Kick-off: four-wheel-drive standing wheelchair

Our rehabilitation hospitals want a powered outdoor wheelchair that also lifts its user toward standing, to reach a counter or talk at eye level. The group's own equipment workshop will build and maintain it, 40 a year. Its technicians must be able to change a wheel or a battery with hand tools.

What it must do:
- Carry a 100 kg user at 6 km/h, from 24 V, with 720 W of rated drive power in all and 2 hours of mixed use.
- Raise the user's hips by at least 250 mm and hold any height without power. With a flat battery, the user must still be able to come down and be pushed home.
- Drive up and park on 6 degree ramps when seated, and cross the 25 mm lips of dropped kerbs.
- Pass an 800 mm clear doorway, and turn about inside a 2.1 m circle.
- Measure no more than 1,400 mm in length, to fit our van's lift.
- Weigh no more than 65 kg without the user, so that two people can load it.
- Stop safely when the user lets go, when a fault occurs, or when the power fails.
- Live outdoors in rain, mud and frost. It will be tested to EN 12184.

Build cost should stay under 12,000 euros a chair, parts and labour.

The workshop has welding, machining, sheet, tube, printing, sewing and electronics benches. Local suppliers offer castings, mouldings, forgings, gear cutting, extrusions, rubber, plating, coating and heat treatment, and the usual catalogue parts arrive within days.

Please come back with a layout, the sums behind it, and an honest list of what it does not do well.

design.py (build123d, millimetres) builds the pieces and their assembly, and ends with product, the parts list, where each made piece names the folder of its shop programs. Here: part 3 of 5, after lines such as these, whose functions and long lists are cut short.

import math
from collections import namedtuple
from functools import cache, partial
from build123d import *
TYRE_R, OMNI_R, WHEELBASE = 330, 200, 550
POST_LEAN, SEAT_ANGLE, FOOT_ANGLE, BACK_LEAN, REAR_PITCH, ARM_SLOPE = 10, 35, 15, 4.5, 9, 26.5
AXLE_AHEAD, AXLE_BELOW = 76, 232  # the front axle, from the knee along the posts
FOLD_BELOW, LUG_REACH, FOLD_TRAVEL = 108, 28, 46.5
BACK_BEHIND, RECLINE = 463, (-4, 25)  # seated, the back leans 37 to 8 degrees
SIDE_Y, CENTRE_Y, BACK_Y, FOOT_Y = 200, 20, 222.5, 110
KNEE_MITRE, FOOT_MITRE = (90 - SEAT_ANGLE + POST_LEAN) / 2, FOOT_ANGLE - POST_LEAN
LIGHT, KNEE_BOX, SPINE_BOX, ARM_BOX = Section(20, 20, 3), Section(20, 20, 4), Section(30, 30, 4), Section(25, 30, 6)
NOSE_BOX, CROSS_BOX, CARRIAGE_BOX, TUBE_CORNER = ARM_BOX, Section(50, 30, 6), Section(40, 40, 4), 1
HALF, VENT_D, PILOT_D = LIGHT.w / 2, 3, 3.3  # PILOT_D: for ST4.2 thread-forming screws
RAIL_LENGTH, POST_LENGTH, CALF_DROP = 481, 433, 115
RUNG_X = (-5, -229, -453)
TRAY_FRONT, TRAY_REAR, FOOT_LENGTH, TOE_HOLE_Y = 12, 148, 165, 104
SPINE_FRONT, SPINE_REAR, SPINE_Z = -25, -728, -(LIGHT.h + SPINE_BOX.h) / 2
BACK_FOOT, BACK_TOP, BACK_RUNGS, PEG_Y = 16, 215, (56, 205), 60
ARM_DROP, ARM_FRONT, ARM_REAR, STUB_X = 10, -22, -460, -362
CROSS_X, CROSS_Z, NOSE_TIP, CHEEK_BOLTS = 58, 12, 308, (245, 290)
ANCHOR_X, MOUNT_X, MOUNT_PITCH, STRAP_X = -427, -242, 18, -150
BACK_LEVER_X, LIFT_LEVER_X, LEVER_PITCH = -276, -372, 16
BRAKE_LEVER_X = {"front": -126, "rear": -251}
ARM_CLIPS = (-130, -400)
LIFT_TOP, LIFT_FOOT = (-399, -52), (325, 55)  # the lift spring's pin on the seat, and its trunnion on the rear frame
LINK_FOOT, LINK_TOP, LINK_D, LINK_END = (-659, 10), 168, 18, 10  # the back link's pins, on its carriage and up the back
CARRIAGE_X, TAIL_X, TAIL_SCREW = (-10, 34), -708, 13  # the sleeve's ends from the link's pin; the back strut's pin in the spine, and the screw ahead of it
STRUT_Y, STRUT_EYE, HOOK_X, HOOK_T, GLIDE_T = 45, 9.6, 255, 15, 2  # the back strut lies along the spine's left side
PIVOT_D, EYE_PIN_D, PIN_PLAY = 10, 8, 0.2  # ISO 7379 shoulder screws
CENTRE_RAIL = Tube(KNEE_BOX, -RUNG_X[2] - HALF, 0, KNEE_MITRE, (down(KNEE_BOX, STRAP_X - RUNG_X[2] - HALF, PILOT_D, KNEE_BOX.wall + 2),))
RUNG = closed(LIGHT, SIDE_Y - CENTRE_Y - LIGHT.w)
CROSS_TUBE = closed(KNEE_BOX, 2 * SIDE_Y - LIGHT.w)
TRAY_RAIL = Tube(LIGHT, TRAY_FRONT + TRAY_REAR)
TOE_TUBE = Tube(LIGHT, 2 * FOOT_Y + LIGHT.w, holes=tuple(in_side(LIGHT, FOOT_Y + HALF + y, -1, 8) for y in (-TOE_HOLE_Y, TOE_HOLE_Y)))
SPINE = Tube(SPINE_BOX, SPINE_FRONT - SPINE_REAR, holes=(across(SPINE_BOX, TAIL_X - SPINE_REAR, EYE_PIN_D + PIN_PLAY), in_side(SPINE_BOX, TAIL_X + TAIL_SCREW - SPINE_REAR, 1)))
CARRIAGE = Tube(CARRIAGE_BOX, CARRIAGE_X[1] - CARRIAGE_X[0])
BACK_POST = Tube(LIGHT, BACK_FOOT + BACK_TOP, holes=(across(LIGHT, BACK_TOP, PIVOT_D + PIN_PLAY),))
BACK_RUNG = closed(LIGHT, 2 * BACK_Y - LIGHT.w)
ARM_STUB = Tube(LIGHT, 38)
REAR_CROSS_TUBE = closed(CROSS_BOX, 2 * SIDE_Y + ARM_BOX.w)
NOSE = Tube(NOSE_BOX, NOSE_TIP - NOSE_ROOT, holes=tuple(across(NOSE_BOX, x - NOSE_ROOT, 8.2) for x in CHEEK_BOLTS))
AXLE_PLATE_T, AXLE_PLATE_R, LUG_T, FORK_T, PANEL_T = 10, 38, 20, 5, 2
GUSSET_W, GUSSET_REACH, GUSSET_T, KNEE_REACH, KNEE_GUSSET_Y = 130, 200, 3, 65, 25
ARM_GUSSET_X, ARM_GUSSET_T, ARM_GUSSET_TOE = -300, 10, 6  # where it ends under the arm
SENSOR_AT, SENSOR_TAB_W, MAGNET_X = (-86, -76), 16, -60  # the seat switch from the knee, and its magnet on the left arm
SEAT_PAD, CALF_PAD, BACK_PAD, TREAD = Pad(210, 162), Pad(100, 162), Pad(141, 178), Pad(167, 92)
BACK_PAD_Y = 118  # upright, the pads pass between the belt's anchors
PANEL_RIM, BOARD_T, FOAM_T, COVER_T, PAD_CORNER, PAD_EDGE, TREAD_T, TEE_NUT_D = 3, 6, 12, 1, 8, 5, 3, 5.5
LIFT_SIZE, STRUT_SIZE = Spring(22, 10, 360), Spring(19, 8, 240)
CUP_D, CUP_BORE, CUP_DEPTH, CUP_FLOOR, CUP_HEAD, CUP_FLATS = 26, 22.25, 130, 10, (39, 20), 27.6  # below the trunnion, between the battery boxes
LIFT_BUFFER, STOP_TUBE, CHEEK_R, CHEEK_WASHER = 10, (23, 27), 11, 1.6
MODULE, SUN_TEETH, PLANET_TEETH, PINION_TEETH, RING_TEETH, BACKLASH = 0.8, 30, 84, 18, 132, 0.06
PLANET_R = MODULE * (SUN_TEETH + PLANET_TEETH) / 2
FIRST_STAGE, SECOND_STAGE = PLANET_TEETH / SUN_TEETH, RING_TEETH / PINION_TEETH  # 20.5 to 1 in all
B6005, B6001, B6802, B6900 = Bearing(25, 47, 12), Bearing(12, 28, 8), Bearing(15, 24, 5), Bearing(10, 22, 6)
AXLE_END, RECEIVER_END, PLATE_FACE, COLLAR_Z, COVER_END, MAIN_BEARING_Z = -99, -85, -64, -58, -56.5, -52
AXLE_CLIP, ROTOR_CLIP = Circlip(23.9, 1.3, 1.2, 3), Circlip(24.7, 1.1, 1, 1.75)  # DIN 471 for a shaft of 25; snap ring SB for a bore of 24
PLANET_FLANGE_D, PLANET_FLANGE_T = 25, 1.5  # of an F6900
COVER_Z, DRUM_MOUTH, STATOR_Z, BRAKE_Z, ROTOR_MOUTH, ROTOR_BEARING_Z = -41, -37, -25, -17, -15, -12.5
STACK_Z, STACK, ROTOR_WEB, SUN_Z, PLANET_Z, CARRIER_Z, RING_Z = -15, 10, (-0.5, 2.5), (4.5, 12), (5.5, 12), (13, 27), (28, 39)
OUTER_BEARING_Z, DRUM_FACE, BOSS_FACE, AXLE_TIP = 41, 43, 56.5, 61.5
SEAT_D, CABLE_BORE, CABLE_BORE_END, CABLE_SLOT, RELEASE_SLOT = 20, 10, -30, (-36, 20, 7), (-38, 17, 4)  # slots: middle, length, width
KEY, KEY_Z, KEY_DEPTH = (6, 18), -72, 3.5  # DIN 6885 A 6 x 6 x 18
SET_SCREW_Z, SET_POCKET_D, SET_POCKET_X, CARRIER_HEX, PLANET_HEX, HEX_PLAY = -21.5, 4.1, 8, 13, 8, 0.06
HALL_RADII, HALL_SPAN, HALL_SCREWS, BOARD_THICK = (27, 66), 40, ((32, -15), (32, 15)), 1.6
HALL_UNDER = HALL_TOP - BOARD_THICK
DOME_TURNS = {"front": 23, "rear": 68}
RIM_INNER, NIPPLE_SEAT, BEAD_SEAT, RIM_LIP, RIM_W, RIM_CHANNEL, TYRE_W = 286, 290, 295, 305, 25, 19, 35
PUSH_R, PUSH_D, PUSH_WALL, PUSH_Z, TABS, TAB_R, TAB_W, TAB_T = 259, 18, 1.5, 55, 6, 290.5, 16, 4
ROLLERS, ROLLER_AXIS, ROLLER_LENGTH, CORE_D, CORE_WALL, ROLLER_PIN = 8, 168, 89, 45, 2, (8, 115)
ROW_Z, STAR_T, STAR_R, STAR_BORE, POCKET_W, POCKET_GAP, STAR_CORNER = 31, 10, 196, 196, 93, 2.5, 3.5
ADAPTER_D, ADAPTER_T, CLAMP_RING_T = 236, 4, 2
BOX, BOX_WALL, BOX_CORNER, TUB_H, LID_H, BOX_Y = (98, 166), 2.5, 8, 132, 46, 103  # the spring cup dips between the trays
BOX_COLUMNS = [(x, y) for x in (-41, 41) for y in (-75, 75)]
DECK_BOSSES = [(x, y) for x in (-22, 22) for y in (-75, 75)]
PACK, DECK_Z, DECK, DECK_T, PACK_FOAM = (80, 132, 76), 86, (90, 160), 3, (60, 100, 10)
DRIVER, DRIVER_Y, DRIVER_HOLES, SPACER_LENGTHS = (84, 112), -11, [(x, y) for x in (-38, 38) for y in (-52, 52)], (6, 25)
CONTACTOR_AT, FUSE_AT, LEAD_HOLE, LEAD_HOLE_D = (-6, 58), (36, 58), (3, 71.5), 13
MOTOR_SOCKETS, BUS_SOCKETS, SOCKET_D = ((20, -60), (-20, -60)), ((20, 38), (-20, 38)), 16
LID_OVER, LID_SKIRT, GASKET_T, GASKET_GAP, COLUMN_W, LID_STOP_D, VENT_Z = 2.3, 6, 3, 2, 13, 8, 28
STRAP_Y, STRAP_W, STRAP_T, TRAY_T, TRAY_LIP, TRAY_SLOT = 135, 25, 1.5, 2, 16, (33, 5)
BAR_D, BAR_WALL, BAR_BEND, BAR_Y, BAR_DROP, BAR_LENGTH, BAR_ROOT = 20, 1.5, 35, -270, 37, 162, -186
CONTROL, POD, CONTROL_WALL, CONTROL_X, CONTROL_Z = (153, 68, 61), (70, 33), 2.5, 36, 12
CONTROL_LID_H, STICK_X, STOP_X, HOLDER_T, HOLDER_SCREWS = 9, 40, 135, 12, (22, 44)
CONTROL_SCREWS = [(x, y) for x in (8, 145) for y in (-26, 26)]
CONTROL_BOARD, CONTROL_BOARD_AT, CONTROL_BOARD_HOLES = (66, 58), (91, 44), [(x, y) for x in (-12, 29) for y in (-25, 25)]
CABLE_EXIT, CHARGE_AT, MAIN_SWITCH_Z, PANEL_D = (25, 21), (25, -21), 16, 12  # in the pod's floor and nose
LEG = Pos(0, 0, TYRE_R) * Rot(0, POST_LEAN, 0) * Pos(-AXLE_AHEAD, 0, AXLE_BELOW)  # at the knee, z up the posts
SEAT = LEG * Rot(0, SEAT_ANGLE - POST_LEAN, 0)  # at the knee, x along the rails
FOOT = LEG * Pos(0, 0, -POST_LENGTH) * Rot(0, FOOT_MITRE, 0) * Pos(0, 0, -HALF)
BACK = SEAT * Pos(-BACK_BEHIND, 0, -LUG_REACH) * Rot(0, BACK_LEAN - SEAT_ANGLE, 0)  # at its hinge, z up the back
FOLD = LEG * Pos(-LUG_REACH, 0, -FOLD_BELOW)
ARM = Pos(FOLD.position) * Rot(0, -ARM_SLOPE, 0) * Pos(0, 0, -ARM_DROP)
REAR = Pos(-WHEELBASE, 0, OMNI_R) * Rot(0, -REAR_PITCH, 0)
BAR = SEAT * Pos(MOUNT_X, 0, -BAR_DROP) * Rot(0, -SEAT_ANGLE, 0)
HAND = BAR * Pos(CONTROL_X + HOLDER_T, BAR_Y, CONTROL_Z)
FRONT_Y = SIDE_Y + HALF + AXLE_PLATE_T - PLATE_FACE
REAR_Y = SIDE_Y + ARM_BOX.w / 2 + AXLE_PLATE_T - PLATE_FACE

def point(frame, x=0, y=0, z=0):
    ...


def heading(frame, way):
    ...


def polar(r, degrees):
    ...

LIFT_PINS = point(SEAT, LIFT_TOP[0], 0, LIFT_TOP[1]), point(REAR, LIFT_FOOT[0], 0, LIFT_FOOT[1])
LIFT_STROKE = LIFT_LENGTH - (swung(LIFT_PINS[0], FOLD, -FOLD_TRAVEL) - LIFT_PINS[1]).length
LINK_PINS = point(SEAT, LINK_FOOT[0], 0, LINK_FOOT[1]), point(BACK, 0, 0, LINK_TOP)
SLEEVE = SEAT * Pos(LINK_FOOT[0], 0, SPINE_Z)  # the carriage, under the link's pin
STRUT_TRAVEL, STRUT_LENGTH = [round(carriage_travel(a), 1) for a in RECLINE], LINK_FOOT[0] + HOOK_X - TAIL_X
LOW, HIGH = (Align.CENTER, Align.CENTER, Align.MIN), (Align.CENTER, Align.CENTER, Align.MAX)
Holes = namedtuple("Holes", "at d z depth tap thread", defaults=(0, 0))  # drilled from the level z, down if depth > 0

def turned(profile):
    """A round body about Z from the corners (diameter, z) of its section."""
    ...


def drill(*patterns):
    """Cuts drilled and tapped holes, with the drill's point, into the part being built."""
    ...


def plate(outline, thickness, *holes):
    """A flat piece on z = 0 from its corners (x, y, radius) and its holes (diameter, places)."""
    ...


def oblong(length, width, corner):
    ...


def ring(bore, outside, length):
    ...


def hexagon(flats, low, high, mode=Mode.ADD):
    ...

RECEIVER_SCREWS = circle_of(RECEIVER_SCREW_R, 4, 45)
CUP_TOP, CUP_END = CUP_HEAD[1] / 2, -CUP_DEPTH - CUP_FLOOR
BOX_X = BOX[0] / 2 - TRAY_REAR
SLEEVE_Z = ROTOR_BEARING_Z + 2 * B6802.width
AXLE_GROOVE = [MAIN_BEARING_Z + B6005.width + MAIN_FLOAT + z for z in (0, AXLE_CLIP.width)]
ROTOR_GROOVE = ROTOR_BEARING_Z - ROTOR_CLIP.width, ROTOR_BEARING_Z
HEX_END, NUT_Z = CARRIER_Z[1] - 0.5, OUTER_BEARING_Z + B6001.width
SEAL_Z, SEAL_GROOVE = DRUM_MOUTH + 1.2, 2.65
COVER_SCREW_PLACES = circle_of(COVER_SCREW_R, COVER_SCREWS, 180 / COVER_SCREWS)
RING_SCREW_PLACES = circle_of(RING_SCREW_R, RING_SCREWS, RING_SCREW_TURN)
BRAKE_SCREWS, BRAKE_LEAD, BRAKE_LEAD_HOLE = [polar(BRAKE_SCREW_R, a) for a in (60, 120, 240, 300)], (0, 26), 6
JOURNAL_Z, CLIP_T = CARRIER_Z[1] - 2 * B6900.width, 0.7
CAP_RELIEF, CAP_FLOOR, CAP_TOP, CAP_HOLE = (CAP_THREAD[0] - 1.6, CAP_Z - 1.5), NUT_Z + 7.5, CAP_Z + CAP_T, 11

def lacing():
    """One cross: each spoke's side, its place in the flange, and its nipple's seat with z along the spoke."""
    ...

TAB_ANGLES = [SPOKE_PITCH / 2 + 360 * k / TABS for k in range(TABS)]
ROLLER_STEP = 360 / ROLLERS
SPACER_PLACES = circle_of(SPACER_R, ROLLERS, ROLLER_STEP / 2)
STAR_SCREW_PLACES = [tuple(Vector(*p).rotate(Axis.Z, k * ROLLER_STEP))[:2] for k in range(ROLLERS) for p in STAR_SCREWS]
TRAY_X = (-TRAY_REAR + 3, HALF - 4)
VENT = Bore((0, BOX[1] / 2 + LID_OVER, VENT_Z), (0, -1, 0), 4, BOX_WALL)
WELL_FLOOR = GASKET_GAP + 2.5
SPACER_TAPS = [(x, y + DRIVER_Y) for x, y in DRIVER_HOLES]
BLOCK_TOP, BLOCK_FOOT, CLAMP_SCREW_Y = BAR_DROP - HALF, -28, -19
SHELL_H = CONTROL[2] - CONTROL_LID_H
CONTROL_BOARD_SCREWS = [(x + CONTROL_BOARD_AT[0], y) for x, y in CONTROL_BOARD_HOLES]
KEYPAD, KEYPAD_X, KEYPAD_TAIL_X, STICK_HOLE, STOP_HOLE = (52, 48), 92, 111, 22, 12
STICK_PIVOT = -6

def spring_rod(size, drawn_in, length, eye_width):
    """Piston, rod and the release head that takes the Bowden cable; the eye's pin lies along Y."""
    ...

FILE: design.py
def make_back_strut_rod():
    return spring_rod(STRUT_SIZE, STRUT_TRAVEL[1], STRUT_LENGTH, STRUT_EYE)


def make_glide_bush():
    shank, bore = CARRIAGE_BOX.w - 2 * CARRIAGE_BOX.wall, SPINE_BOX.w + 0.4
    with BuildPart() as bush:
        add(plate(oblong(CARRIAGE_BOX.w, CARRIAGE_BOX.h, TUBE_CORNER), GLIDE_T))
        Box(shank, shank, 15, align=HIGH)
        Box(bore, bore, 40, mode=Mode.SUBTRACT)
    return bush.part


LEVER_PIVOT, LEVER_BASE_T, LEVER_PLANE, LEVER_T, LEVER_PULL = (-10, -20), 4, 9, 6, 15
LEVER_NOZZLE = (10, -40), (20, -66)


def make_lever_base():
    """Screws to a seat rail at the origin; a stud carries the lever, a barrel adjuster takes the cable."""
    (x0, y0), (x1, y1) = LEVER_NOZZLE
    with BuildPart() as base:
        add(plate([(-16, 8, 4), (-22, -26, 8), (12, -46, 5), (26, -8, 6), (24, 8, 4)], LEVER_BASE_T, (4.5, [(0, 0), (LEVER_PITCH, 0)])))
        with Locations(LEVER_PIVOT):
            add(turned([(0, 0), (14, 0), (14, LEVER_PLANE - 0.1), (6, LEVER_PLANE - 0.1), (6, LEVER_PLANE + LEVER_T + 0.1), (11, LEVER_PLANE + LEVER_T + 0.1), (11, LEVER_PLANE + LEVER_T + 2), (0, LEVER_PLANE + LEVER_T + 2)]))
        with Locations((x0 - 1, y0 + 2, 0)):
            Cylinder(5, LEVER_PLANE + LEVER_T, align=LOW)
        with Locations(Plane(origin=(x0, y0, LEVER_PLANE + 1), z_dir=(x1 - x0, y1 - y0, 0))):
            add(turned([(0, 0), (6, 0), (6, 18), (10, 18), (10, 28, 1), (0, 28)]))
    return base.part


def make_back_lever():
    with BuildPart() as lever:
        with Locations((0, 0, LEVER_PLANE)):
            add(plate([(2, -30, 6), (-3, -10, 6), (-36, 38, 8), (-53, 39, 2), (-53, 33, 2), (-40, 32, 4), (-19, -8, 12), (-21, -28, 6)], LEVER_T, (6.1, [LEVER_PIVOT])))
    return lever.part


def make_lift_lever():
    with BuildPart() as lever:
        with Locations((*LEVER_PIVOT, LEVER_PLANE)):
            add(plate([(9, -9, 7), (4, 12, 10), (4, 52, 3), (-8, 52, 3), (-9, -9, 7)], LEVER_T, (6.1, [(0, 0)])))
        with Locations(Plane(origin=(LEVER_PIVOT[0] - 2, 26, LEVER_PLANE + LEVER_T / 2), z_dir=(-0.9, 0, 0.36))):
            add(turned([(0, -2), (8, -2), (8, 42), (21, 42, 2), (21, 122, 4), (0, 122)]))
    return lever.part


BRAKE_PIVOT, BRAKE_BLOCK, BRAKE_NOZZLES, BRAKE_THROW = (26, -27), (50, 26, 16), ((-24, -21, 10), (-24, -33, 10)), 80


def make_brake_lever_base():
    """Screws to the left rail at the origin."""
    top = BRAKE_BLOCK[2]
    with BuildPart() as base:
        add(plate([(-10, 8, 4), (-10, -30, 4), (40, -30, 4), (40, 8, 4)], LEVER_BASE_T, (4.5, [(0, 0), (LEVER_PITCH, 0)])))
        with Locations((15, BRAKE_PIVOT[1])):
            add(plate(oblong(*BRAKE_BLOCK[:2], 2), top))
        with Locations((*BRAKE_PIVOT, top)):
            add(turned([(0, 0), (6, 0), (6, LEVER_T + 0.2), (11, LEVER_T + 0.2), (11, LEVER_T + 2), (0, LEVER_T + 2)]))
        with Locations(*[Plane(origin=at, z_dir=(1, 0, 0)) for at in BRAKE_NOZZLES]):
            Cylinder(3, 15, align=LOW)
    return base.part


def make_brake_lever():
    with BuildPart() as lever:
        with Locations((*BRAKE_PIVOT, BRAKE_BLOCK[2] + 0.1)):
            add(plate([(-9, -9, 8), (60, -6, 5), (60, 6, 5), (-9, 9, 8)], LEVER_T, (6.1, [(0, 0)])))
    return lever.part


SWITCH_BARREL = (8, -9, 21)  # thread, and its ends from the tab's underside


def make_seat_switch():
    d, tip, end = SWITCH_BARREL
    return turned([(0, tip), (d, tip, 0.5), (d, end, 0.5), (0, end)])


def make_magnet():
    return turned([(0, 0), (10, 0, 0.15), (10, 3, 0.15), (0, 3)])


def make_tail_lamp():
    # Its shank is ribbed like a tube plug's
    bore = SPINE_BOX.w - 2 * SPINE_BOX.wall
    with BuildPart() as lamp:
        Box(SPINE_BOX.w, SPINE_BOX.h + 4, 20, align=LOW)
        fillet(lamp.edges().group_by(Axis.Z)[-1] + lamp.edges().filter_by(Axis.Z), 9)
        Box(bore, bore, 14, align=HIGH)
    return lamp.part


# ================================================================ standard parts
CAP_HEADS = {3: (5.5, 2.5), 5: (8.5, 4), 6: (10, 5), 8: (13, 6)}  # head, key
BUTTON_HEADS = {3: (5.7, 1.65, 2), 4: (7.6, 2.2, 2.5), 5: (9.5, 2.75, 3), 6: (10.5, 3.3, 4)}  # head, height, key
PAN_HEADS = {2.9: (5.5, 2.4), 4.2: (8, 3.5)}
NUTS = {6: (10, 5.2, 7), 8: (13, 6.8, 9.2)}  # across flats, hexagon, with the nylon collar


def socket_screw(profile, key, top, depth):
    with BuildPart() as screw:
        add(turned(profile))
        hexagon(key, top - depth, top, Mode.SUBTRACT)
    return screw.part


def shank(d, length):
    return [(0, -length), (d, -length, min(0.12 * d, 0.6)), (d, 0)]


def make_cap_screw(d, length):
    head, key = CAP_HEADS[d]
    return socket_screw([*shank(d, length), (head, 0), (head, d, d / 10), (0, d)], key, d, 0.55 * d)


def make_button_screw(d, length):
    head, height, key = BUTTON_HEADS[d]
    return socket_screw([*shank(d, length), (head, 0), (head, 0.15 * height), (0.85 * head, 0.6 * height), (1.25 * key, height), (0, height)], key, height, 0.6 * height)


def make_countersunk_screw(d, length):
    return socket_screw([*shank(d, length)[:2], (d, -0.62 * d), (2.24 * d, 0), (0, 0)], 2.5, 0, 1.8)


def make_set_screw(d, length):
    return socket_screw([*shank(d, length), (0, 0)], d / 2, 0, 3)


def make_tapping_screw(d, length):
    head, height = PAN_HEADS[d]
    with BuildPart() as screw:
        add(turned([(0, -length), (0.2 * d, -length), (d, 0.8 * d - length), (d, 0), (head, 0), (head, 0.5 * height), (0.62 * head, height), (0, height)]))
        with Locations((0, 0, height)):
            for turn in (0, 90):
                Box(0.5 * head, 0.12 * head, height, rotation=(0, 0, turn), mode=Mode.SUBTRACT)
    return screw.part


def make_shoulder_screw(d, length):
    """ISO 7379: the thread is one size under the shoulder."""
    thread, run, head, height = {8: (6, 11, 13, 5.5), 10: (8, 13, 16, 7)}[d]
    profile = [*shank(thread, length + run)[:2], (thread, -length), (d - 0.02, -length, 0.3), (d - 0.02, 0), (head, 0), (head, height, 0.6), (0, height)]
    return socket_screw(profile, d / 2, height, height / 2)


def make_nut(d, flats, height, collar=0):
    with BuildPart() as nut:
        hexagon(flats, 0, height)
        edge = min(0.08 * flats, height / 3)
        add(turned([(0, 0), (flats, 0), (1.2 * flats, edge), (1.2 * flats, height - edge), (flats, height), (0, height)]), mode=Mode.INTERSECT)
        if collar:
            Cylinder(0.46 * flats, collar, align=LOW)
        Cylinder(d / 2, 4 * height, mode=Mode.SUBTRACT)
    return nut.part


def make_lock_nut(d):
    return make_nut(d, *NUTS[d])


def make_tee_nut():
    return turned([(4, 0.5 - BOARD_T), (TEE_NUT_D + 0.06, 0.5 - BOARD_T, 0.3), (TEE_NUT_D + 0.06, 0), (15, 0), (15, 1), (4, 1)])


def make_washer(bore, outside, thickness):
    return ring(bore, outside, thickness)


def make_bearing_ring(size, outer):
    race = size.bore + 0.32 * (size.outside - size.bore)
    return ring(race + 0.2, size.outside, size.width) if outer else ring(size.bore, race, size.width)


def make_planet_outer_ring():
    with BuildPart() as flanged:
        add(make_bearing_ring(B6900, True))
        with Locations((0, 0, B6900.width - PLANET_FLANGE_T)):
            add(ring(B6900.outside, PLANET_FLANGE_D, PLANET_FLANGE_T))
    return flanged.part


def make_axle_circlip():
    # Its rim is drawn of even width
    groove, _, thickness, rim = AXLE_CLIP
    with BuildPart() as clip:
        with BuildSketch():
            Circle(groove / 2 + rim)
            with Locations(*[polar(groove / 2 + 2.2, side * 14) for side in (-1, 1)]):
                Circle(2.2)
                Circle(1, mode=Mode.SUBTRACT)
            Circle(groove / 2, mode=Mode.SUBTRACT)
            Rectangle(groove, 3, align=(Align.MIN, Align.CENTER), mode=Mode.SUBTRACT)
        extrude(amount=thickness)
    return clip.part


def make_rotor_snap_ring():
    groove, _, thickness, rim = ROTOR_CLIP
    with BuildPart() as clip:
        add(ring(groove - 2 * rim, groove, thickness))
        Box(groove, 5, 4 * thickness, align=(Align.MIN, Align.CENTER, Align.CENTER), mode=Mode.SUBTRACT)
    return clip.part


def make_e_clip():
    with BuildPart() as clip:
        add(ring(5, 11, CLIP_T))
        Box(8, 4.2, 2, align=(Align.MAX, Align.CENTER, Align.CENTER), mode=Mode.SUBTRACT)
    return clip.part


def make_board_spacer(length):
    """M3 hexagon spacer, male below and female above."""
    with BuildPart() as spacer:
        hexagon(5.5, 0, length)
        Cylinder(1.5, 5, align=HIGH)
        with Locations((0, 0, length)):
            Cylinder(1.5, 5, align=HIGH, mode=Mode.SUBTRACT)
    return spacer.part


def make_tube_plug(section, hole=0):
    # It grips by thin ribs, drawn as a plain shank of the tube's bore
    with BuildPart() as plug:
        add(plate(oblong(section.w, section.h, TUBE_CORNER), 2))
        Box(section.w - 2 * section.wall, section.h - 2 * section.wall, 7, align=HIGH)
        if hole:
            Cylinder(hole / 2, 20, mode=Mode.SUBTRACT)
    return plug.part


def make_bar_plug():
    ribs = BAR_D - 2 * BAR_WALL + 0.6
    return turned([(0, -8), (ribs, -8, 1), (ribs, 0), (BAR_D, 0), (BAR_D, 3, 1), (0, 3)])


def make_deck_grommet():
    bore, flange = LEAD_HOLE_D - 2.5, LEAD_HOLE_D + 2
    return turned([(bore, -1), (flange, -1), (flange, 0), (LEAD_HOLE_D, 0), (LEAD_HOLE_D, DECK_T), (flange, DECK_T), (flange, DECK_T + 1), (bore, DECK_T + 1)])


def make_cable_gland():
    with BuildPart() as gland:
        add(turned([(0, -8), (12, -8), (12, 5.5), (16.7, 5.5), (16.7, 16), (15.9, 17), (12, 22), (0, 22)]))
        hexagon(15, 0, 3.5)
        Cylinder(6.5 / 2, 50, mode=Mode.SUBTRACT)
    return gland.part


def make_cable_bush(hole, *cables):
    """cables: the diameter of each, and how far it lies off centre."""
    with BuildPart() as bush:
        add(turned([(0, -8), (hole + 0.3, -8, 0.2), (hole + 0.3, 0), (hole + 3, 0), (hole + 3, 1), (0, 1)]))
        drill(*[Holes([(x, 0)], d, 1, 10) for d, x in cables])
    return bush.part


CLIP_REACH = 10


def make_cable_clip():
    with BuildPart() as clip:
        add(plate(oblong(10, 10, 2), 2, (4.5, [(0, 0)])))
        with Locations((0, CLIP_REACH - 4, 0)):
            Box(10, 6, 2, align=LOW)
        with Locations((0, CLIP_REACH, 4.5)):
            Cylinder(4.5, 10, rotation=(0, 90, 0))
            Cylinder(3.2, 10, rotation=(0, 90, 0), mode=Mode.SUBTRACT)
    return clip.part


# ================================================================ where each copy goes, and in which order
FITTED, JOINS, JOINTS, COUPLES, DRIVES, WHEELS = {}, [], [], [], [], []
UP, DOWN, FORE, AFT, LEFT, RIGHT = (0, 0, 1), (0, 0, -1), (1, 0, 0), (-1, 0, 0), (0, 1, 0), (0, -1, 0)
SIDES = {"right": -1, "left": 1}
FLIP = Rot(180, 0, 0)


def rounded(vector):
    return [round(v, 4) + 0.0 for v in vector]


def note(piece, body, at):
    FITTED.setdefault(piece, []).append((body, at))
    return f"{piece}-{len(FITTED[piece])}"


def put(steps, piece, body, *places, way=UP, travel=60, **how):
    """Fits copies of a piece; way, in the piece's own coordinates, is where they come from."""
    names = []
    for at in places:
        names.append(note(piece, body, at))
        step = how or {"from": rounded(heading(at, way)), "travel": travel}
        if len(names) > 1 and not how and steps[-1]["from"] == step["from"]:
            steps[-1]["put"].append(names[-1])
        else:
            steps.append({"put": names[-1:], **step})
    return names if len(places) > 1 else names[0]


def put_unit(steps, at, parts, way=UP, travel=60, **how):
    """Fits a bought unit whose parts (piece, body) go in together."""
    names = [note(piece, body, at) for piece, body in parts]
    steps.append({"put": names, **(how or {"from": rounded(heading(at, way)), "travel": travel})})
    return names


def put_group(steps, name, group, way, travel=120):
    steps += [{"group": name, "steps": group}, {"put": ["@" + name], "from": rounded(way), "travel": travel}]


def put_bearing(steps, kind, at, inner, outer, way=UP):
    """inner, outer: the body that each ring turns with."""
    return put_unit(steps, at, [(f"{kind} inner ring", inner), (f"{kind} outer ring", outer)], way)


def seat_bearing(rings, shaft, housing):
    # On the fixed axle the inner rings are a push fit
    join("press", rings[0], shaft)
    join("press", rings[1], housing)


def join(kind, first, *others):
    JOINS.extend([first, other, kind] for other in others)


def hinge(name, on, moves, at, axis=UP, **more):
    JOINTS.append({"name": name, "type": "hinge", "on": on, "moves": moves, "at": rounded(at.position), "axis": rounded(heading(at, axis)), **more})


def slide(name, on, moves, at, axis, travel, **more):
    JOINTS.append({"name": name, "type": "slide", "on": on, "moves": moves, "at": rounded(at.position), "axis": rounded(heading(at, axis)), "range": rounded(travel), **more})


def moves(frame, *ways):
    return [rounded(heading(frame, way)) for way in ways]


def spots(frame, places, z=0, turn=Location()):
    return [frame * Pos(x, y, z) * turn for x, y in places]


def facing(frame, at, way):
    """A place whose z points along way."""
    return frame * Plane(origin=at, z_dir=way, x_dir=FORE if way in (UP, DOWN, LEFT, RIGHT) else LEFT).location


def sideways(frame, x, y, z, thickness):
    """For a flat piece that stands in the side view, centred on y."""
    return frame * Pos(x, y + thickness / 2, z) * Rot(90, 0, 0)


def crosswise(frame, x, y, z, size):
    return frame * Pos(x, y - size.length / 2, z) * Rot(0, 0, 90)


def downward(frame, y, z):
    return frame * Pos(0, y, z) * Rot(0, 90, 0)


def plug_end(steps, piece, body, tube, at, x=0, travel=10):
    join("press", tube, put(steps, piece, body, facing(at, (x, 0, 0), FORE if x else AFT), travel=travel))


def pad_places():
    """Each pad's kind, body, frame with z out of its panel's seat, and size."""
    middle = (SIDE_Y + CENTRE_Y) / 2
    upright = Rot(0, 90, 0)
    for side in SIDES.values():
        for front, rear in zip(RUNG_X, RUNG_X[1:]):
            yield "Seat", "chair", SEAT * Pos((front + rear) / 2, side * middle, HALF), SEAT_PAD
        yield "Calf", "chair", LEG * Pos(HALF, side * middle, 2 - CALF_DROP / 2) * upright, CALF_PAD
        yield "Back", "back", BACK * Pos(HALF, side * BACK_PAD_Y, sum(BACK_RUNGS) / 2) * upright, BACK_PAD


TREADS = [FOOT * Pos(HALF + FOOT_LENGTH / 2 + 6, side * (FOOT_Y / 2 + 1), HALF) for side in SIDES.values()]
SENSOR, TUBES = LEG * Pos(SENSOR_AT[0], SIDE_Y, SENSOR_AT[1]), {}


def weld_on(steps, body, piece, at, *mates, way=UP):
    """Lays a piece in its frame's jig and TIG welds it to its mates."""
    name = put(steps, piece, body, at, way=way, travel=40)
    join("weld", name, *mates)
    TUBES[name] = at
    return name


def weld_chair():
    steps = []
    weld = partial(weld_on, steps, "chair")

    def weld_knee(side, rail_name, rail, post_name, y, *mates):
        seat_rail = weld(rail_name, SEAT * Pos(-rail.length, side * y, 0), *mates)
        return seat_rail, weld(post_name, downward(LEG, side * y, 0), seat_rail)

    rear = weld("Cross tube", crosswise(SEAT, RUNG_X[2], 0, 0, CROSS_TUBE))
    centres = {side: weld_knee(side, "Centre rail", CENTRE_RAIL, "Calf post", CENTRE_Y, rear) for side in SIDES.values()}
    spine = weld("Spine", SEAT * Pos(SPINE_REAR, 0, SPINE_Z), rear, *[rail for rail, _ in centres.values()], way=DOWN)
    for side in SIDES.values():
        y = side * (SPINE_BOX.w + FORK_T) / 2
        weld("Clevis lug", sideways(SEAT, LIFT_TOP[0], y, LIFT_TOP[1], FORK_T) * Rot(0, 0, 180), spine, way=(0, 0, -side))
        corner = sideways(SEAT, -HALF * math.tan(math.radians(KNEE_MITRE)), side * KNEE_GUSSET_Y, -HALF, GUSSET_T)
        weld("Knee gusset", corner, *centres[side], way=(0, 0, -side))
    calf = weld("Cross tube", crosswise(LEG, 0, 0, -CALF_DROP, CROSS_TUBE), *[post for _, post in centres.values()], way=DOWN)
    centre = weld("Centre post", downward(LEG, 0, -CALF_DROP - HALF), calf)
    tray = [weld("Cross tube", crosswise(FOOT, 0, 0, 0, CROSS_TUBE), centre, way=DOWN)]
    foot = [weld("Footrest rail", FOOT * Pos(HALF, y, 0), tray[0]) for y in (0, -FOOT_Y, FOOT_Y)]
    weld("Toe tube", crosswise(FOOT, HALF + FOOT_LENGTH + HALF, 0, 0, TOE_TUBE), *foot, way=RIGHT)
    frames = {}
    for name, side in SIDES.items():
        rungs = [weld("Seat rung", crosswise(SEAT, x, side * (SIDE_Y + CENTRE_Y) / 2, 0, RUNG), centres[side][0]) for x in RUNG_X[:2]]
        rail = weld(f"{name.capitalize()} seat rail", SEAT * Pos(-RAIL_LENGTH, side * SIDE_Y, 0), rear, *rungs, way=(0, side, 0))
        post = weld("Side post", downward(LEG, side * SIDE_Y, 0), rail, calf, way=(0, side, 0))
        runner = weld("Tray rail", FOOT * Pos(-TRAY_REAR, side * SIDE_Y, 0), post, tray[0], way=(0, side, 0))
        if side < 0:
            tray.append(weld("Cross tube", crosswise(FOOT, HALF - TRAY_REAR, 0, 0, CROSS_TUBE), runner))
        else:
            join("weld", runner, tray[1])
        weld("Pivot lug", sideways(FOLD, 0, side * SIDE_Y, 0, LUG_T), post, way=AFT)
        weld("Pivot lug", sideways(SEAT, -BACK_BEHIND, side * SIDE_Y, -LUG_REACH, LUG_T) * Rot(0, 0, 90), rail, way=AFT)
        weld("Front axle plate", sideways(LEG, AXLE_AHEAD, side * (SIDE_Y + HALF + AXLE_PLATE_T / 2), -AXLE_BELOW, AXLE_PLATE_T), post, way=(0, 0, -side))
        frames[side] = rail, post
    weld("Sensor tab", SENSOR, frames[1][1], way=AFT)
    for side, tread, rail in zip(SIDES.values(), TREADS, foot[1:]):
        weld("Battery tray", FOOT * Pos(sum(TRAY_X) / 2, side * BOX_Y, HALF) * Rot(90, 90, 0), *tray, way=LEFT)
        weld("Footplate", tread, rail, foot[0])
    for kind, body, at, _ in pad_places():
        side = 1 if at.position.Y > 0 else -1
        if body == "chair":
            weld(f"{kind} panel", at, frames[side][kind == "Calf"], centres[side][kind == "Calf"])
    return steps

def weld_rear_frame():
    steps = []
    weld = partial(weld_on, steps, "rear frame")
    cross = weld("Rear cross tube", crosswise(REAR, CROSS_X, 0, CROSS_Z, REAR_CROSS_TUBE))
    nose = weld("Nose tube", REAR * Pos(NOSE_TIP - NOSE.length, 0, CROSS_Z), cross, way=FORE)
    for face in (Location(), FLIP):
        weld("Nose gusset", REAR * Pos(CROSS_X, 0, CROSS_Z) * face * Pos(0, 0, CROSS_BOX.h / 2), cross, nose)
    for side in SIDES.values():
        outward = (0, 0, -side)
        gusset = weld("Rear axle plate", sideways(REAR, 0, side * (SIDE_Y + (ARM_BOX.w + AXLE_PLATE_T) / 2), 0, AXLE_PLATE_T), cross, way=outward)
        arm = weld("Rear arm", ARM * Pos(ARM_REAR, side * SIDE_Y, 0), gusset)
        weld("Arm gusset", sideways(REAR, 0, side * SIDE_Y, 0, ARM_GUSSET_T), arm, cross, way=(0, 0, side))
        weld("Arm stub", ARM * Pos(STUB_X, side * SIDE_Y, ARM_BOX.h / 2) * Rot(0, -90, 0), arm, way=FORE)
        for cheek in (-1, 1):
            weld("Fork plate", sideways(ARM, 0, side * SIDE_Y + cheek * (ARM_BOX.w + FORK_T) / 2, ARM_DROP, FORK_T), arm, way=(0, 0, -cheek))
    return steps


def weld_back():
    steps = []
    weld = partial(weld_on, steps, "back")
    lower = weld("Back lower rung", crosswise(BACK, 0, 0, BACK_RUNGS[0], BACK_RUNG))
    stiles = {side: weld("Back stile", downward(BACK, side * CENTRE_Y, BACK_RUNGS[1] - HALF), lower) for side in SIDES.values()}
    top = weld("Back top rung", crosswise(BACK, 0, 0, BACK_RUNGS[1], BACK_RUNG), *stiles.values())
    for side in SIDES.values():
        weld("Back post", downward(BACK, side * BACK_Y, BACK_TOP), lower, top, way=(0, side, 0))
    for _, body, at, _ in pad_places():
        side = 1 if at.position.Y > 0 else -1
        if body == "back":
            weld("Back panel", at, lower, top, stiles[side])
    return steps


def weld_carriage():
    steps = []
    weld = partial(weld_on, steps, "carriage")
    at = SLEEVE * Pos(CARRIAGE_X[0], 0, 0)
    sleeve = weld("Carriage sleeve", at)
    for side in SIDES.values():
        weld("Carriage lug", sideways(SEAT, LINK_FOOT[0], side * (CENTRE_Y - HALF + FORK_T / 2), LINK_FOOT[1], FORK_T), sleeve, way=LEFT)
    weld("Carriage arm", SLEEVE * Pos(0, 0, -HOOK_T / 2), sleeve, way=LEFT)
    for x in (0, CARRIAGE.length):
        plug_end(steps, "Glide bush", "carriage", sleeve, at, x, travel=20)
    return steps


def finish_frames(order):
    """After powder coating: plugs in the open tube ends, bushes in the lugs."""
    ends = {"Right seat rail": [0], "Left seat rail": [0], "Tray rail": [0, TRAY_RAIL.length], "Toe tube": [0, TOE_TUBE.length]}
    for name, at in TUBES.items():
        piece = name.rpartition("-")[0]
        for x in ends.get(piece, ()):
            plug_end(order, "Rail plug" if piece.endswith("seat rail") else "Frame plug", "chair", name, at, x)
        if piece == "Pivot lug":
            for face in (Pos(0, 0, LUG_T), FLIP):
                join("press", name, put(order, "Pivot bush", "chair", at * face, travel=15))
    join("press", "Spine-1", put(order, "Spine plug", "chair", facing(TUBES["Spine-1"], (SPINE.length, 0, 0), FORE), path=moves(SEAT, (9, 0, 0), (0, 0, -60))))


def pin(order, size, body, frame, y, grip, side):
    """A shoulder screw across a frame's origin, its head at y, and its lock nut."""
    put(order, f"Shoulder screw {size}x{grip}", body, facing(frame, (0, y, 0), (0, side, 0)), travel=grip + 15)
    put(order, f"Lock nut M{size - 2}", body, facing(frame, (0, y - side * grip, 0), (0, -side, 0)), travel=15)


def pin_to_pin(foot, top):
    return Plane(origin=foot, z_dir=top - foot, x_dir=Vector(LEFT).cross(top - foot)).location


LIFT, LINK, STRUT = pin_to_pin(*LIFT_PINS[::-1]), pin_to_pin(*LINK_PINS), SLEEVE * Pos(HOOK_X, STRUT_Y, 0) * Rot(0, -90, 0)


def hang_lift_spring(order):
    """Screwed into its cup, and hung from the spine before the rear frame comes."""
    steps, tube, rod, grip = [], "lift spring tube", "lift spring rod", SPINE_BOX.w + 2 * FORK_T
    cup = put(steps, "Spring cup", tube, LIFT)
    join("glue", cup, put(steps, "Lift buffer", tube, LIFT * Pos(0, 0, CUP_TOP)))
    parts = put_unit(steps, LIFT * Pos(0, 0, -CUP_DEPTH), [("Lift spring tube", tube), ("Lift spring rod", rod)], travel=180)
    put_group(order, "lift spring", steps, heading(SEAT, (-1, 0, -0.05)), 400)
    pin(order, EYE_PIN_D, "chair", Pos(LIFT_PINS[0]), -grip / 2, grip, -1)
    hinge("lift spring swing", "rear frame", tube, LIFT, LEFT)
    slide("lift spring stroke", tube, rod, LIFT, UP, (-LIFT_STROKE, 0), holds_by=parts)
    return parts


def bolt_cheeks(order):
    for side in SIDES.values():
        put(order, "Cheek washer", "rear frame", *[facing(REAR, (x, side * NOSE_BOX.w / 2, CROSS_Z), (0, side, 0)) for x in CHEEK_BOLTS], travel=15)
        put(order, "Trunnion cheek", "rear frame", sideways(REAR, LIFT_FOOT[0], side * (NOSE_BOX.w / 2 + CHEEK_WASHER + FORK_T / 2), LIFT_FOOT[1], FORK_T), way=(0, 0, -side), travel=15)
    face = NOSE_BOX.w / 2 + CHEEK_WASHER + FORK_T
    put(order, "Cap screw M8x50", "rear frame", *[facing(REAR, (x, -face, CROSS_Z), RIGHT) for x in CHEEK_BOLTS])
    put(order, "Lock nut M8", "rear frame", *[facing(REAR, (x, face, CROSS_Z), LEFT) for x in CHEEK_BOLTS], travel=20)


def fit_back_linkage(order):
    """The link pushes a carriage along the spine; the strut beside the spine sets the back upright, and locks it."""
    face, tail, lugs = SPINE_BOX.w / 2, SEAT * Pos(TAIL_X, 0, SPINE_Z), 2 * (CENTRE_Y + FORK_T) - LIGHT.w
    put_group(order, "carriage", weld_carriage(), heading(SEAT, AFT), 350)
    join("press", "Spine-1", put(order, "Tail lamp", "chair", facing(TUBES["Spine-1"], (0, 0, 0), AFT), travel=25))
    put(order, "Tail eye", "chair", sideways(tail, 0, face + FORK_T / 2, 0, FORK_T), way=DOWN)
    put(order, "Tapping screw 4.2x13", "chair", facing(tail, (TAIL_SCREW, face + FORK_T, 0), LEFT))
    parts = put_unit(order, STRUT, [("Back strut tube", "carriage"), ("Back strut rod", "chair")], path=moves(SEAT, (-11, 0, 0), (0, 60, 0)))
    put(order, "Strut spacer", "chair", facing(tail, (0, face + FORK_T, 0), LEFT), way=AFT)
    pin(order, EYE_PIN_D, "chair", tail, 65 - face, 65, 1)
    put(order, "Back link", "back link", LINK, path=moves(SEAT, (-200, 0, 0)))
    pin(order, EYE_PIN_D, "carriage", Pos(LINK_PINS[0]), -lugs / 2, lugs, -1)
    pin(order, EYE_PIN_D, "back", Pos(LINK_PINS[1]), -CENTRE_Y - HALF, 2 * CENTRE_Y + LIGHT.w, -1)
    hinge("recline", "chair", "back", BACK, LEFT)
    slide("carriage", "chair", "carriage", SLEEVE, FORE, STRUT_TRAVEL, holds_by=parts)
    hinge("back link swing", "carriage", "back link", LINK, LEFT)


def join_frames(order):
    rear, back = weld_rear_frame(), weld_back()
    put_group(order, "chair frame", weld_chair(), UP)  # each frame is machined and coated before anything is fitted to it
    finish_frames(order)
    for k in (1, 2):
        plug_end(rear, "Frame plug", "rear frame", f"Arm stub-{k}", TUBES[f"Arm stub-{k}"], ARM_STUB.length)
        plug_end(rear, "Arm plug", "rear frame", f"Rear arm-{k}", TUBES[f"Rear arm-{k}"])
        for x in (0, BACK_POST.length):
            plug_end(back, "Frame plug", "back", f"Back post-{k}", TUBES[f"Back post-{k}"], x)
    plug_end(rear, "Arm plug", "rear frame", "Nose tube-1", TUBES["Nose tube-1"], NOSE.length)
    join("glue", "Rear arm-2", put(rear, "Seat magnet", "rear frame", ARM * Pos(MAGNET_X, SIDE_Y, ARM_BOX.h / 2)))
    put(back, "Tapping screw 4.2x9.5", "back", *spots(BACK, [(0, -PEG_Y), (0, PEG_Y)], BACK_RUNGS[1] + HALF))  # they hold a chest support, for users who order one
    lift_spring = hang_lift_spring(order)
    put_group(order, "rear frame", rear, AFT, 60)
    put_group(order, "back", back, heading(SEAT, (-0.6, 0, 0.8)), 120)
    for side in SIDES.values():
        pin(order, PIVOT_D, "rear frame", FOLD, side * (SIDE_Y + ARM_BOX.w / 2 + FORK_T), ARM_BOX.w + 2 * FORK_T, side)
        pin(order, PIVOT_D, "back", BACK, side * (BACK_Y + HALF), 45, side)
    bolt_cheeks(order)
    hinge("fold", "rear frame", "chair", FOLD, LEFT, range=[-FOLD_TRAVEL, 0], holds_by=lift_spring)
    fit_back_linkage(order)


def lace(steps, wheel, hub):
    rim = put(steps, "Front rim", wheel, hub)
    for side, at, seat in lacing():
        put(steps, "Outer spoke" if side > 0 else "Inner spoke", wheel, hub * at, in_place="threaded")
        put(steps, "Spoke nipple", wheel, hub * seat, travel=25)
    hoop = []
    push_rim = put(hoop, "Push rim", wheel, hub * Pos(0, 0, PUSH_Z))
    join("weld", push_rim, *put(hoop, "Push rim tab", wheel, *[hub * Rot(0, 0, a) * Rot(90, 0, 0) for a in TAB_ANGLES], way=RIGHT))
    put_group(steps, f"{wheel} push rim", hoop, heading(hub, UP))
    put(steps, "Button screw M5x12", wheel, *spots(hub, [polar(TAB_R, a) for a in TAB_ANGLES], RIM_W / 2 + TAB_T))
    put(steps, "Inner tube", wheel, hub, in_place="opened")  # tube and tyre are levered over the rim
    tyre = put(steps, "Front tyre", wheel, hub, in_place="opened")
    join("press", tyre, rim)  # its air holds the beads in the rim
    return [tyre]


def roller_row(name, wheel, row):
    """Eight rollers between two star plates; row lies between the plates, with z toward the screw heads."""
    steps, tyres = [], []
    put(steps, "Star back plate", wheel, row * Pos(0, 0, -STAR_T))
    for k in range(ROLLERS):
        at, body, roller = row * Rot(0, 0, (k + 0.5) * ROLLER_STEP) * Pos(ROLLER_AXIS, 0, 0) * Rot(90, 0, 0), f"{name} roller {k + 1}", []
        core = put(roller, "Roller core", body, at)
        tyres.append(put(roller, "Roller tyre", body, at, travel=ROLLER_LENGTH + 10))  # it is cured in place
        join("overmould", tyres[-1], core)
        # The pocket's walls keep the bushes in, also when frost loosens them
        join("press", core, *put(roller, "Roller bush", body, *[at * end * Pos(0, 0, ROLLER_LENGTH / 2) for end in (Location(), FLIP)], travel=15))
        put(roller, "Roller pin", wheel, at, travel=ROLLER_PIN[1])
        put_group(steps, body, roller, heading(row, UP), 50)
        hinge(body, wheel, body, at)
    put(steps, "Star face plate", wheel, row * Pos(0, 0, STAR_T) * FLIP, way=DOWN)
    put(steps, "Tapping screw 4.2x19", wheel, *spots(row, STAR_SCREW_PLACES, STAR_T))
    return steps, tyres


def omni_wheel(wheel, hub):
    steps, face = [], ROW_Z + STAR_T
    put(steps, "Adapter ring", wheel, hub * Pos(0, 0, -face - ADAPTER_T))
    inner, inner_tyres = roller_row(f"{wheel} inner", wheel, hub * Rot(0, 0, ROLLER_STEP / 2) * Pos(0, 0, -ROW_Z) * FLIP)
    put_group(steps, f"{wheel} inner row", inner, heading(hub, UP))
    put(steps, "Row spacer", wheel, *spots(hub, SPACER_PLACES))
    put(steps, "Button screw M5x12", wheel, *spots(hub, SPACER_PLACES, -face - ADAPTER_T, FLIP))
    outer, outer_tyres = roller_row(f"{wheel} outer", wheel, hub * Pos(0, 0, ROW_Z))
    put_group(steps, f"{wheel} outer row", outer, heading(hub, UP))
    put(steps, "Clamp ring", wheel, hub * Pos(0, 0, face))
    put(steps, "Cap screw M5x12", wheel, *spots(hub, SPACER_PLACES, face + CLAMP_RING_T))
    return steps, outer_tyres + inner_tyres


def hub_drive(name, fixed, hub, front):
    """Built up on its axle from the inboard side outward."""
    wheel, rotor, out, steps = f"{name} wheel", f"{name} rotor", heading(hub, UP), []
    end = "Front" if front else "Rear"
    axle = put(steps, "Hub axle", fixed, hub)
    join("press", axle, put(steps, "Axle cable bush", fixed, hub * Pos(0, 0, AXLE_END) * FLIP, travel=15))
    group = []
    cover = put(group, "Hub side cover", wheel, hub)
    rings = put_bearing(group, "Main bearing", hub * Pos(0, 0, MAIN_BEARING_Z), fixed, wheel)
    seat_bearing(rings, axle, cover)
    join("press", cover, put(group, "Axle seal", wheel, hub * Pos(0, 0, COVER_END), way=DOWN))
    put(group, "Cover seal", wheel, hub * Pos(0, 0, SEAL_Z + SEAL_GROOVE / 2))
    put_group(steps, f"{name} side cover", group, out)
    join("snap", put(steps, "Axle circlip", fixed, hub * Pos(0, 0, AXLE_GROOVE[1] - AXLE_CLIP.thickness) * Rot(0, 0, 90), travel=110), axle)

    group = []
    carrier = put(group, "Stator carrier", fixed, hub)
    stator = put(group, f"{end} motor stator", fixed, hub)
    join("glue", stator, carrier)
    put_unit(group, hub, [("Brake magnet", fixed), ("Brake disc", rotor)])
    put(group, "Cap screw M3x12", fixed, *spots(hub, BRAKE_SCREWS, STATOR_Z, FLIP))
    join("press", carrier, put(group, "Brake lead bush", fixed, hub * Pos(*BRAKE_LEAD, STATOR_Z) * FLIP, travel=15))
    put(group, "Board washer", fixed, *spots(hub, HALL_SCREWS, STATOR_Z, FLIP))
    put(group, "Hall sensor board", fixed, hub * Pos(0, 0, HALL_UNDER), way=DOWN)
    put(group, "Button screw M3x6", fixed, *spots(hub, HALL_SCREWS, HALL_UNDER, FLIP))
    put_group(steps, f"{name} stator", group, out)
    put(steps, "Set screw M4x8", fixed, facing(hub, (SET_POCKET_X + 8, 0, SET_SCREW_Z), FORE))
    join("glue", axle, put(steps, "Cable potting", fixed, hub, in_place="poured"))

    group = []
    web = put(group, "Rotor hub", rotor, hub)
    for k in (1, 0):
        rings = put_bearing(group, "Rotor bearing", hub * Pos(0, 0, ROTOR_BEARING_Z + k * B6802.width), fixed, rotor, DOWN)
        seat_bearing(rings, axle, web)
    join("snap", put(group, "Rotor snap ring", rotor, hub * Pos(0, 0, ROTOR_GROOVE[0]), way=DOWN, travel=20), web)
    magnets, sun = put(group, f"{end} motor rotor", rotor, hub, way=DOWN), put(group, "Sun gear", rotor, hub * Rot(0, 0, 180 / SUN_TEETH))
    join("glue", magnets, web)
    join("press", sun, web)
    put_group(steps, f"{name} rotor", group, out)
    put(steps, "Rotor sleeve", fixed, hub * Pos(0, 0, SLEEVE_Z), travel=80)

    group, planets = [], []
    carrier = put(group, "Planet carrier", fixed, hub)
    for k in range(3):
        at, planet = hub * Rot(0, 0, 120 * k) * Pos(PLANET_R, 0, 0), f"{name} planet {k + 1}"
        bearings = [put_bearing(group, "Planet bearing", at * Pos(0, 0, JOURNAL_Z + B6900.width) * face, planet, fixed) for face in (FLIP, Location())]
        planets.append((planet, put(group, "Planet pinion", planet, at), put(group, "Planet wheel", planet, at, way=DOWN)))
        put(group, "Planet clip", planet, at * Pos(0, 0, PLANET_Z[0] - CLIP_T), way=FORE, travel=12)
        for rings in bearings:
            seat_bearing(rings, planets[-1][1], carrier)
        hinge(planet, fixed, planet, at)
    put_group(steps, f"{name} planets", group, out)
    put(steps, "Carrier sleeve", fixed, hub * Pos(0, 0, CARRIER_Z[1]))

    group = []
    drum, ring_gear = put(group, "Hub drum", wheel, hub), put(group, "Ring gear", wheel, hub, way=DOWN, travel=90)
    put(group, "Countersunk screw M4x12", wheel, *spots(hub, RING_SCREW_PLACES, DRUM_FACE))  # sealant under their heads keeps the drum tight
    # The ring's teeth get 5 g of a tacky grease, NLGI 2, that doesn't fling; the acetal wheels run dry on the sun
    tyres = lace(group, wheel, hub) if front else None
    put_group(steps, f"{name} drum", group, out)
    rings = put_bearing(steps, "Outer bearing", hub * Pos(0, 0, OUTER_BEARING_Z), fixed, wheel)
    seat_bearing(rings, axle, drum)
    put(steps, "Axle end nut", fixed, hub * Pos(0, 0, NUT_Z))
    if front:
        put(steps, "Cap screw M3x12", wheel, *spots(hub, COVER_SCREW_PLACES, COVER_Z, FLIP))
    else:
        group, tyres = omni_wheel(wheel, hub)
        put_group(steps, f"{name} rollers", group, -out, 170)
        put(steps, "Cap screw M3x16", wheel, *spots(hub, COVER_SCREW_PLACES, COVER_Z - ADAPTER_T, FLIP))
    group = []
    cap = put(group, "Hub cap", wheel, hub)
    join("press", cap, put(group, "Cap seal", wheel, hub * Pos(0, 0, CAP_TOP) * FLIP, way=DOWN))
    join("glue", cap, put(group, "Hub cover", wheel, hub * Rot(0, 0, DOME_TURNS["front"] + POST_LEAN if front else DOME_TURNS["rear"]), way=DOWN))
    put_group(steps, f"{name} cap", group, out, 40)  # screwed in by the cover's scallops, with thread sealant
    join("press", axle, put(steps, "Axle key", fixed, hub * Pos(SEAT_D / 2 - KEY_DEPTH, 0, KEY_Z) * Rot(0, 90, 0), travel=15))

    for body in (wheel, rotor):
        hinge(body, fixed, body, hub)
    COUPLES.extend({"follows": planet, "drive": wheel, "ratio": SECOND_STAGE, "between": [pinion, ring_gear]} for planet, pinion, _ in planets)
    COUPLES.append({"follows": rotor, "drive": planets[0][0], "ratio": -FIRST_STAGE, "between": [sun, planets[0][2]]})
    speed = math.degrees(TOP_SPEED / (TYRE_R if front else OMNI_R))
    DRIVES.append({"joint": wheel, "by": [stator, magnets], **TORQUES[end], "speed": round(speed), "brake": True})
    WHEELS.append([wheel, *tyres])
    return steps


TOP_SPEED = 1670  # mm/s, which is 6 km/h: 990 rpm at the front motors, 1640 at the rear
TORQUES = {"Front": {"rated": 26, "peak": 60}, "Rear": {"rated": 19, "peak": 43}}  # N m at the wheel, with 92% through the gears
HUBS = {f"{end} {name}": (body, frame * Pos(0, side * y, 0) * Rot(-90 * side, 0, 0)) for end, body, frame, y in
        (("front", "chair", LEG * Pos(AXLE_AHEAD, 0, -AXLE_BELOW), FRONT_Y), ("rear", "rear frame", REAR, REAR_Y)) for name, side in SIDES.items()}


def fit_wheels(order):
    """Each wheel comes off by four screws, with its receiver; its plug passes through the axle plate."""
    for name, (body, hub) in HUBS.items():
        steps = hub_drive(name, body, hub, body == "chair")
        put(steps, "Axle receiver", body, hub, way=DOWN)
        put(steps, "Axle washer", body, hub * Pos(0, 0, RECEIVER_END) * FLIP, travel=20)
        put(steps, "Axle nut", body, hub * Pos(0, 0, RECEIVER_END - 3) * FLIP, travel=20)
        put_group(order, f"{name} drive", steps, heading(hub, UP))
        put(order, "Cap screw M6x16", body, *spots(hub, RECEIVER_SCREWS, PLATE_FACE - AXLE_PLATE_T, FLIP),
            path=[rounded(heading(hub, (0, 0, -50))), [400 if body == "chair" else -400, 0, 0]])


BOXES = {name: FOOT * Pos(BOX_X, side * BOX_Y, HALF + TRAY_T) * Rot(0, 0, 90 + 90 * side) for name, side in SIDES.items()}
DECK_TOP, LID_TOP = DECK_Z + DECK_T, TUB_H + LID_H
DRIVER_Z = DECK_TOP + SPACER_LENGTHS[0], DECK_TOP + sum(SPACER_LENGTHS) + BOARD_THICK
CONTACTOR, FUSE = Pos(*CONTACTOR_AT, DECK_TOP), Pos(*FUSE_AT, DECK_TOP)


def fit_batteries(order):
    """The boxes go in last, over the footplate, and come out the same way."""
    for name, box in BOXES.items():
        steps, lid = [], []
        tub = put(steps, "Battery box", "chair", box)
        pack = put(steps, "Battery pack", "chair", box * Pos(0, 0, BOX_WALL), travel=140)
        join("glue", pack, put(steps, "Pack foam", "chair", box * Pos(0, 0, BOX_WALL + PACK[2])))
        deck = put(steps, "Driver deck", "chair", box * Pos(0, 0, DECK_Z))
        join("snap", put(steps, "Deck grommet", "chair", box * Pos(*LEAD_HOLE, DECK_Z)), deck)
        put(steps, "Tapping screw 4.2x13", "chair", *spots(box, DECK_BOSSES, DECK_TOP))
        for piece, at in (("Contactor", CONTACTOR), ("Fuse holder", FUSE)):
            put(steps, piece, "chair", box * at)
            put(steps, "Button screw M3x6", "chair", box * at * Pos(0, 0, 2))
        for length, z in zip(SPACER_LENGTHS, DRIVER_Z):
            put(steps, f"Board spacer {length}", "chair", *spots(box, SPACER_TAPS, z - length))
            put(steps, "Motor driver board", "chair", box * Pos(0, DRIVER_Y, z))
        put(steps, "Button screw M3x6", "chair", *spots(box, SPACER_TAPS, DRIVER_Z[1] + BOARD_THICK))
        top = put(lid, "Battery lid", "chair", box * Pos(0, 0, TUB_H))
        for piece, places in (("Motor socket", MOTOR_SOCKETS), ("Bus socket", BUS_SOCKETS)):
            put(lid, piece, "chair", *spots(box, places, LID_TOP), travel=25)
            put(lid, "Socket nut", "chair", *spots(box, places, LID_TOP - BOX_WALL, FLIP))
        join("glue", top, put(lid, "Vent membrane", "chair", facing(box, (0, VENT.at[1] - VENT.depth, TUB_H + VENT_Z), RIGHT), travel=10))
        join("glue", tub, put(steps, "Lid gasket", "chair", box * Pos(0, 0, TUB_H)))
        put_group(steps, f"{name} lid", lid, heading(box, UP))
        put(steps, "Tapping screw 4.2x13", "chair", *spots(box, BOX_COLUMNS, TUB_H + WELL_FLOOR))
        order += [{"group": f"{name} battery", "steps": steps}, {"put": [f"@{name} battery"], "path": [rounded(heading(FOOT, way)) for way in ((0, 0, 6), (480, 0, 0))]}]
        strap = put(order, "Battery strap", "chair", sideways(FOOT, 0, SIDES[name] * STRAP_Y, 0, STRAP_W), in_place="tied")
        join("tie", strap, top, "Cross tube-4")  # cinched and closed by hook and loop
        for piece, places in (("Motor plug", MOTOR_SOCKETS), ("Bus plug", BUS_SOCKETS)):
            put(order, piece, "chair", *spots(box, places, LID_TOP), travel=15)


def on_left_rail(x):
    return SEAT * Pos(x + LEVER_PITCH, SIDE_Y + HALF, 0) * Rot(90, 180, 0)


LEVERS = {"Back": SEAT * Pos(BACK_LEVER_X, -SIDE_Y - HALF, 0) * Rot(90, 0, 0), "Lift": on_left_rail(LIFT_LEVER_X)}
BRAKE_LEVERS = {end: on_left_rail(x) for end, x in BRAKE_LEVER_X.items()}


def fit_controls(order):
    put(order, "Bar clamp", "chair", sideways(SEAT, MOUNT_X, -SIDE_Y, -BAR_DROP, LUG_T), way=RIGHT)
    put(order, "Button screw M5x30", "chair", *spots(SEAT, [(MOUNT_X + k * MOUNT_PITCH / 2, -SIDE_Y) for k in (-1, 1)], HALF))
    bar = put(order, "Control bar", "chair", BAR, way=RIGHT)
    join("clamp", "Bar clamp-1", bar)
    put(order, "Star knob", "chair", facing(SEAT, (MOUNT_X - 15, -SIDE_Y, CLAMP_SCREW_Y - BAR_DROP), AFT), travel=35)
    steps, lid, top = [], [], HAND * Pos(0, 0, CONTROL[2])
    shell = put(steps, "Control shell", "chair", HAND)
    put(steps, "Cable gland", "chair", HAND * Pos(*CABLE_EXIT, 0) * FLIP)
    put(steps, "Gland nut", "chair", HAND * Pos(*CABLE_EXIT, CONTROL_WALL))
    socket, switch = HAND * Pos(*CHARGE_AT, 0) * FLIP, facing(HAND, (POD[0], 0, MAIN_SWITCH_Z), FORE)
    put(steps, "Charge socket", "chair", socket)
    put(steps, "Charge socket nut", "chair", socket * Pos(0, 0, -CONTROL_WALL) * FLIP)
    put(steps, "Charge cap", "chair", socket, travel=15)
    put(steps, "Main switch", "chair", switch, travel=25)
    put(steps, "Main switch nut", "chair", switch * Pos(0, 0, -CONTROL_WALL) * FLIP, path=moves(HAND, (-20, 0, 0), (0, 0, 60)))
    put(steps, "Control board", "chair", HAND * Pos(CONTROL_BOARD_AT[0], 0, CONTROL_BOARD_AT[1]))
    put(steps, "Tapping screw 2.9x9.5", "chair", *spots(HAND, CONTROL_BOARD_SCREWS, CONTROL_BOARD_AT[1] + BOARD_THICK))
    join("glue", shell, put(steps, "Control gasket", "chair", HAND * Pos(0, 0, SHELL_H - GASKET_GAP)))
    cover = put(lid, "Control lid", "chair", HAND * Pos(0, 0, SHELL_H))
    join("glue", cover, put(lid, "Keypad", "chair", top * Pos(KEYPAD_X, 0, 0)))
    put_unit(lid, top * Pos(STICK_X, 0, 0), [("Joystick base", "chair"), ("Joystick knob", "joystick")])
    put(lid, "Joystick nut", "chair", top * Pos(STICK_X, 0, -CONTROL_WALL) * FLIP)
    put(lid, "Stop button", "chair", top * Pos(STOP_X, 0, 0))
    put(lid, "Stop button nut", "chair", top * Pos(STOP_X, 0, -CONTROL_WALL) * FLIP)
    put_group(steps, "control lid", lid, UP)
    put(steps, "Tapping screw 2.9x13", "chair", *spots(HAND, CONTROL_SCREWS, SHELL_H + 3))
    holder = put(steps, "Control holder", "chair", BAR * Pos(CONTROL_X, BAR_Y, 0) * Rot(90, 90, 0), way=DOWN)
    put(steps, "Tapping screw 4.2x25", "chair", *[facing(HAND, (-HOLDER_T, 0, z), AFT) for z in HOLDER_SCREWS])
    put_group(order, "hand control", steps, FORE, 140)
    join("clamp", holder, bar)
    put(order, "Cap screw M6x25", "chair", facing(BAR, (CONTROL_X + HOLDER_T / 2, BAR_Y - 15, CLAMP_SCREW_Y), RIGHT))
    join("press", bar, *put(order, "Bar plug", "chair", facing(BAR, (BAR_LENGTH, BAR_Y, 0), FORE), facing(BAR, (0, BAR_ROOT, 0), LEFT), travel=15))
    JOINTS.append({"name": "joystick", "type": "ball", "on": "chair", "moves": "joystick", "at": rounded(point(top, STICK_X, 0, STICK_PIVOT)), "axis": list(UP),
                   "range": [-15, 15], "holds_by": "hand"})
    for name, at in LEVERS.items():
        body = f"{name.lower()} lever"
        put_unit(order, at, [(f"{name} lever base", "chair"), (f"{name} lever", body)])
        put(order, "Tapping screw 4.2x13", "chair", *spots(at, [(0, 0), (LEVER_PITCH, 0)], LEVER_BASE_T))
        hinge(body, "chair", body, at * Pos(*LEVER_PIVOT, 0), range=[0, LEVER_PULL] if name == "Back" else [-LEVER_PULL, 0], holds_by="hand")
    # With the front lever down the chair can be lowered while its rear wheels stay braked; with both down it can be pushed
    for end, at in BRAKE_LEVERS.items():
        body = f"{end} brake lever"
        parts = put_unit(order, at, [("Brake lever base", "chair"), ("Brake lever", body)], travel=25)
        put(order, "Tapping screw 4.2x13", "chair", *spots(at, [(0, 0), (LEVER_PITCH, 0)], LEVER_BASE_T), travel=25)
        hinge(body, "chair", body, at * Pos(*BRAKE_PIVOT, 0), range=[-BRAKE_THROW, 0], holds_by=parts)
    put(order, "Seat switch", "chair", SENSOR, travel=15)
    put(order, "Seat switch nut", "chair", SENSOR * Pos(0, 0, FORK_T), SENSOR * FLIP, travel=20)
    for side in SIDES.values():
        for x in ARM_CLIPS:
            at = facing(ARM, (x, side * (SIDE_Y - ARM_BOX.w / 2), 0), (0, -side, 0)) * Rot(0, 0, 90 + 90 * side)
            put(order, "Cable clip", "rear frame", at)
            put(order, "Tapping screw 4.2x9.5", "rear frame", at * Pos(0, 0, 2))
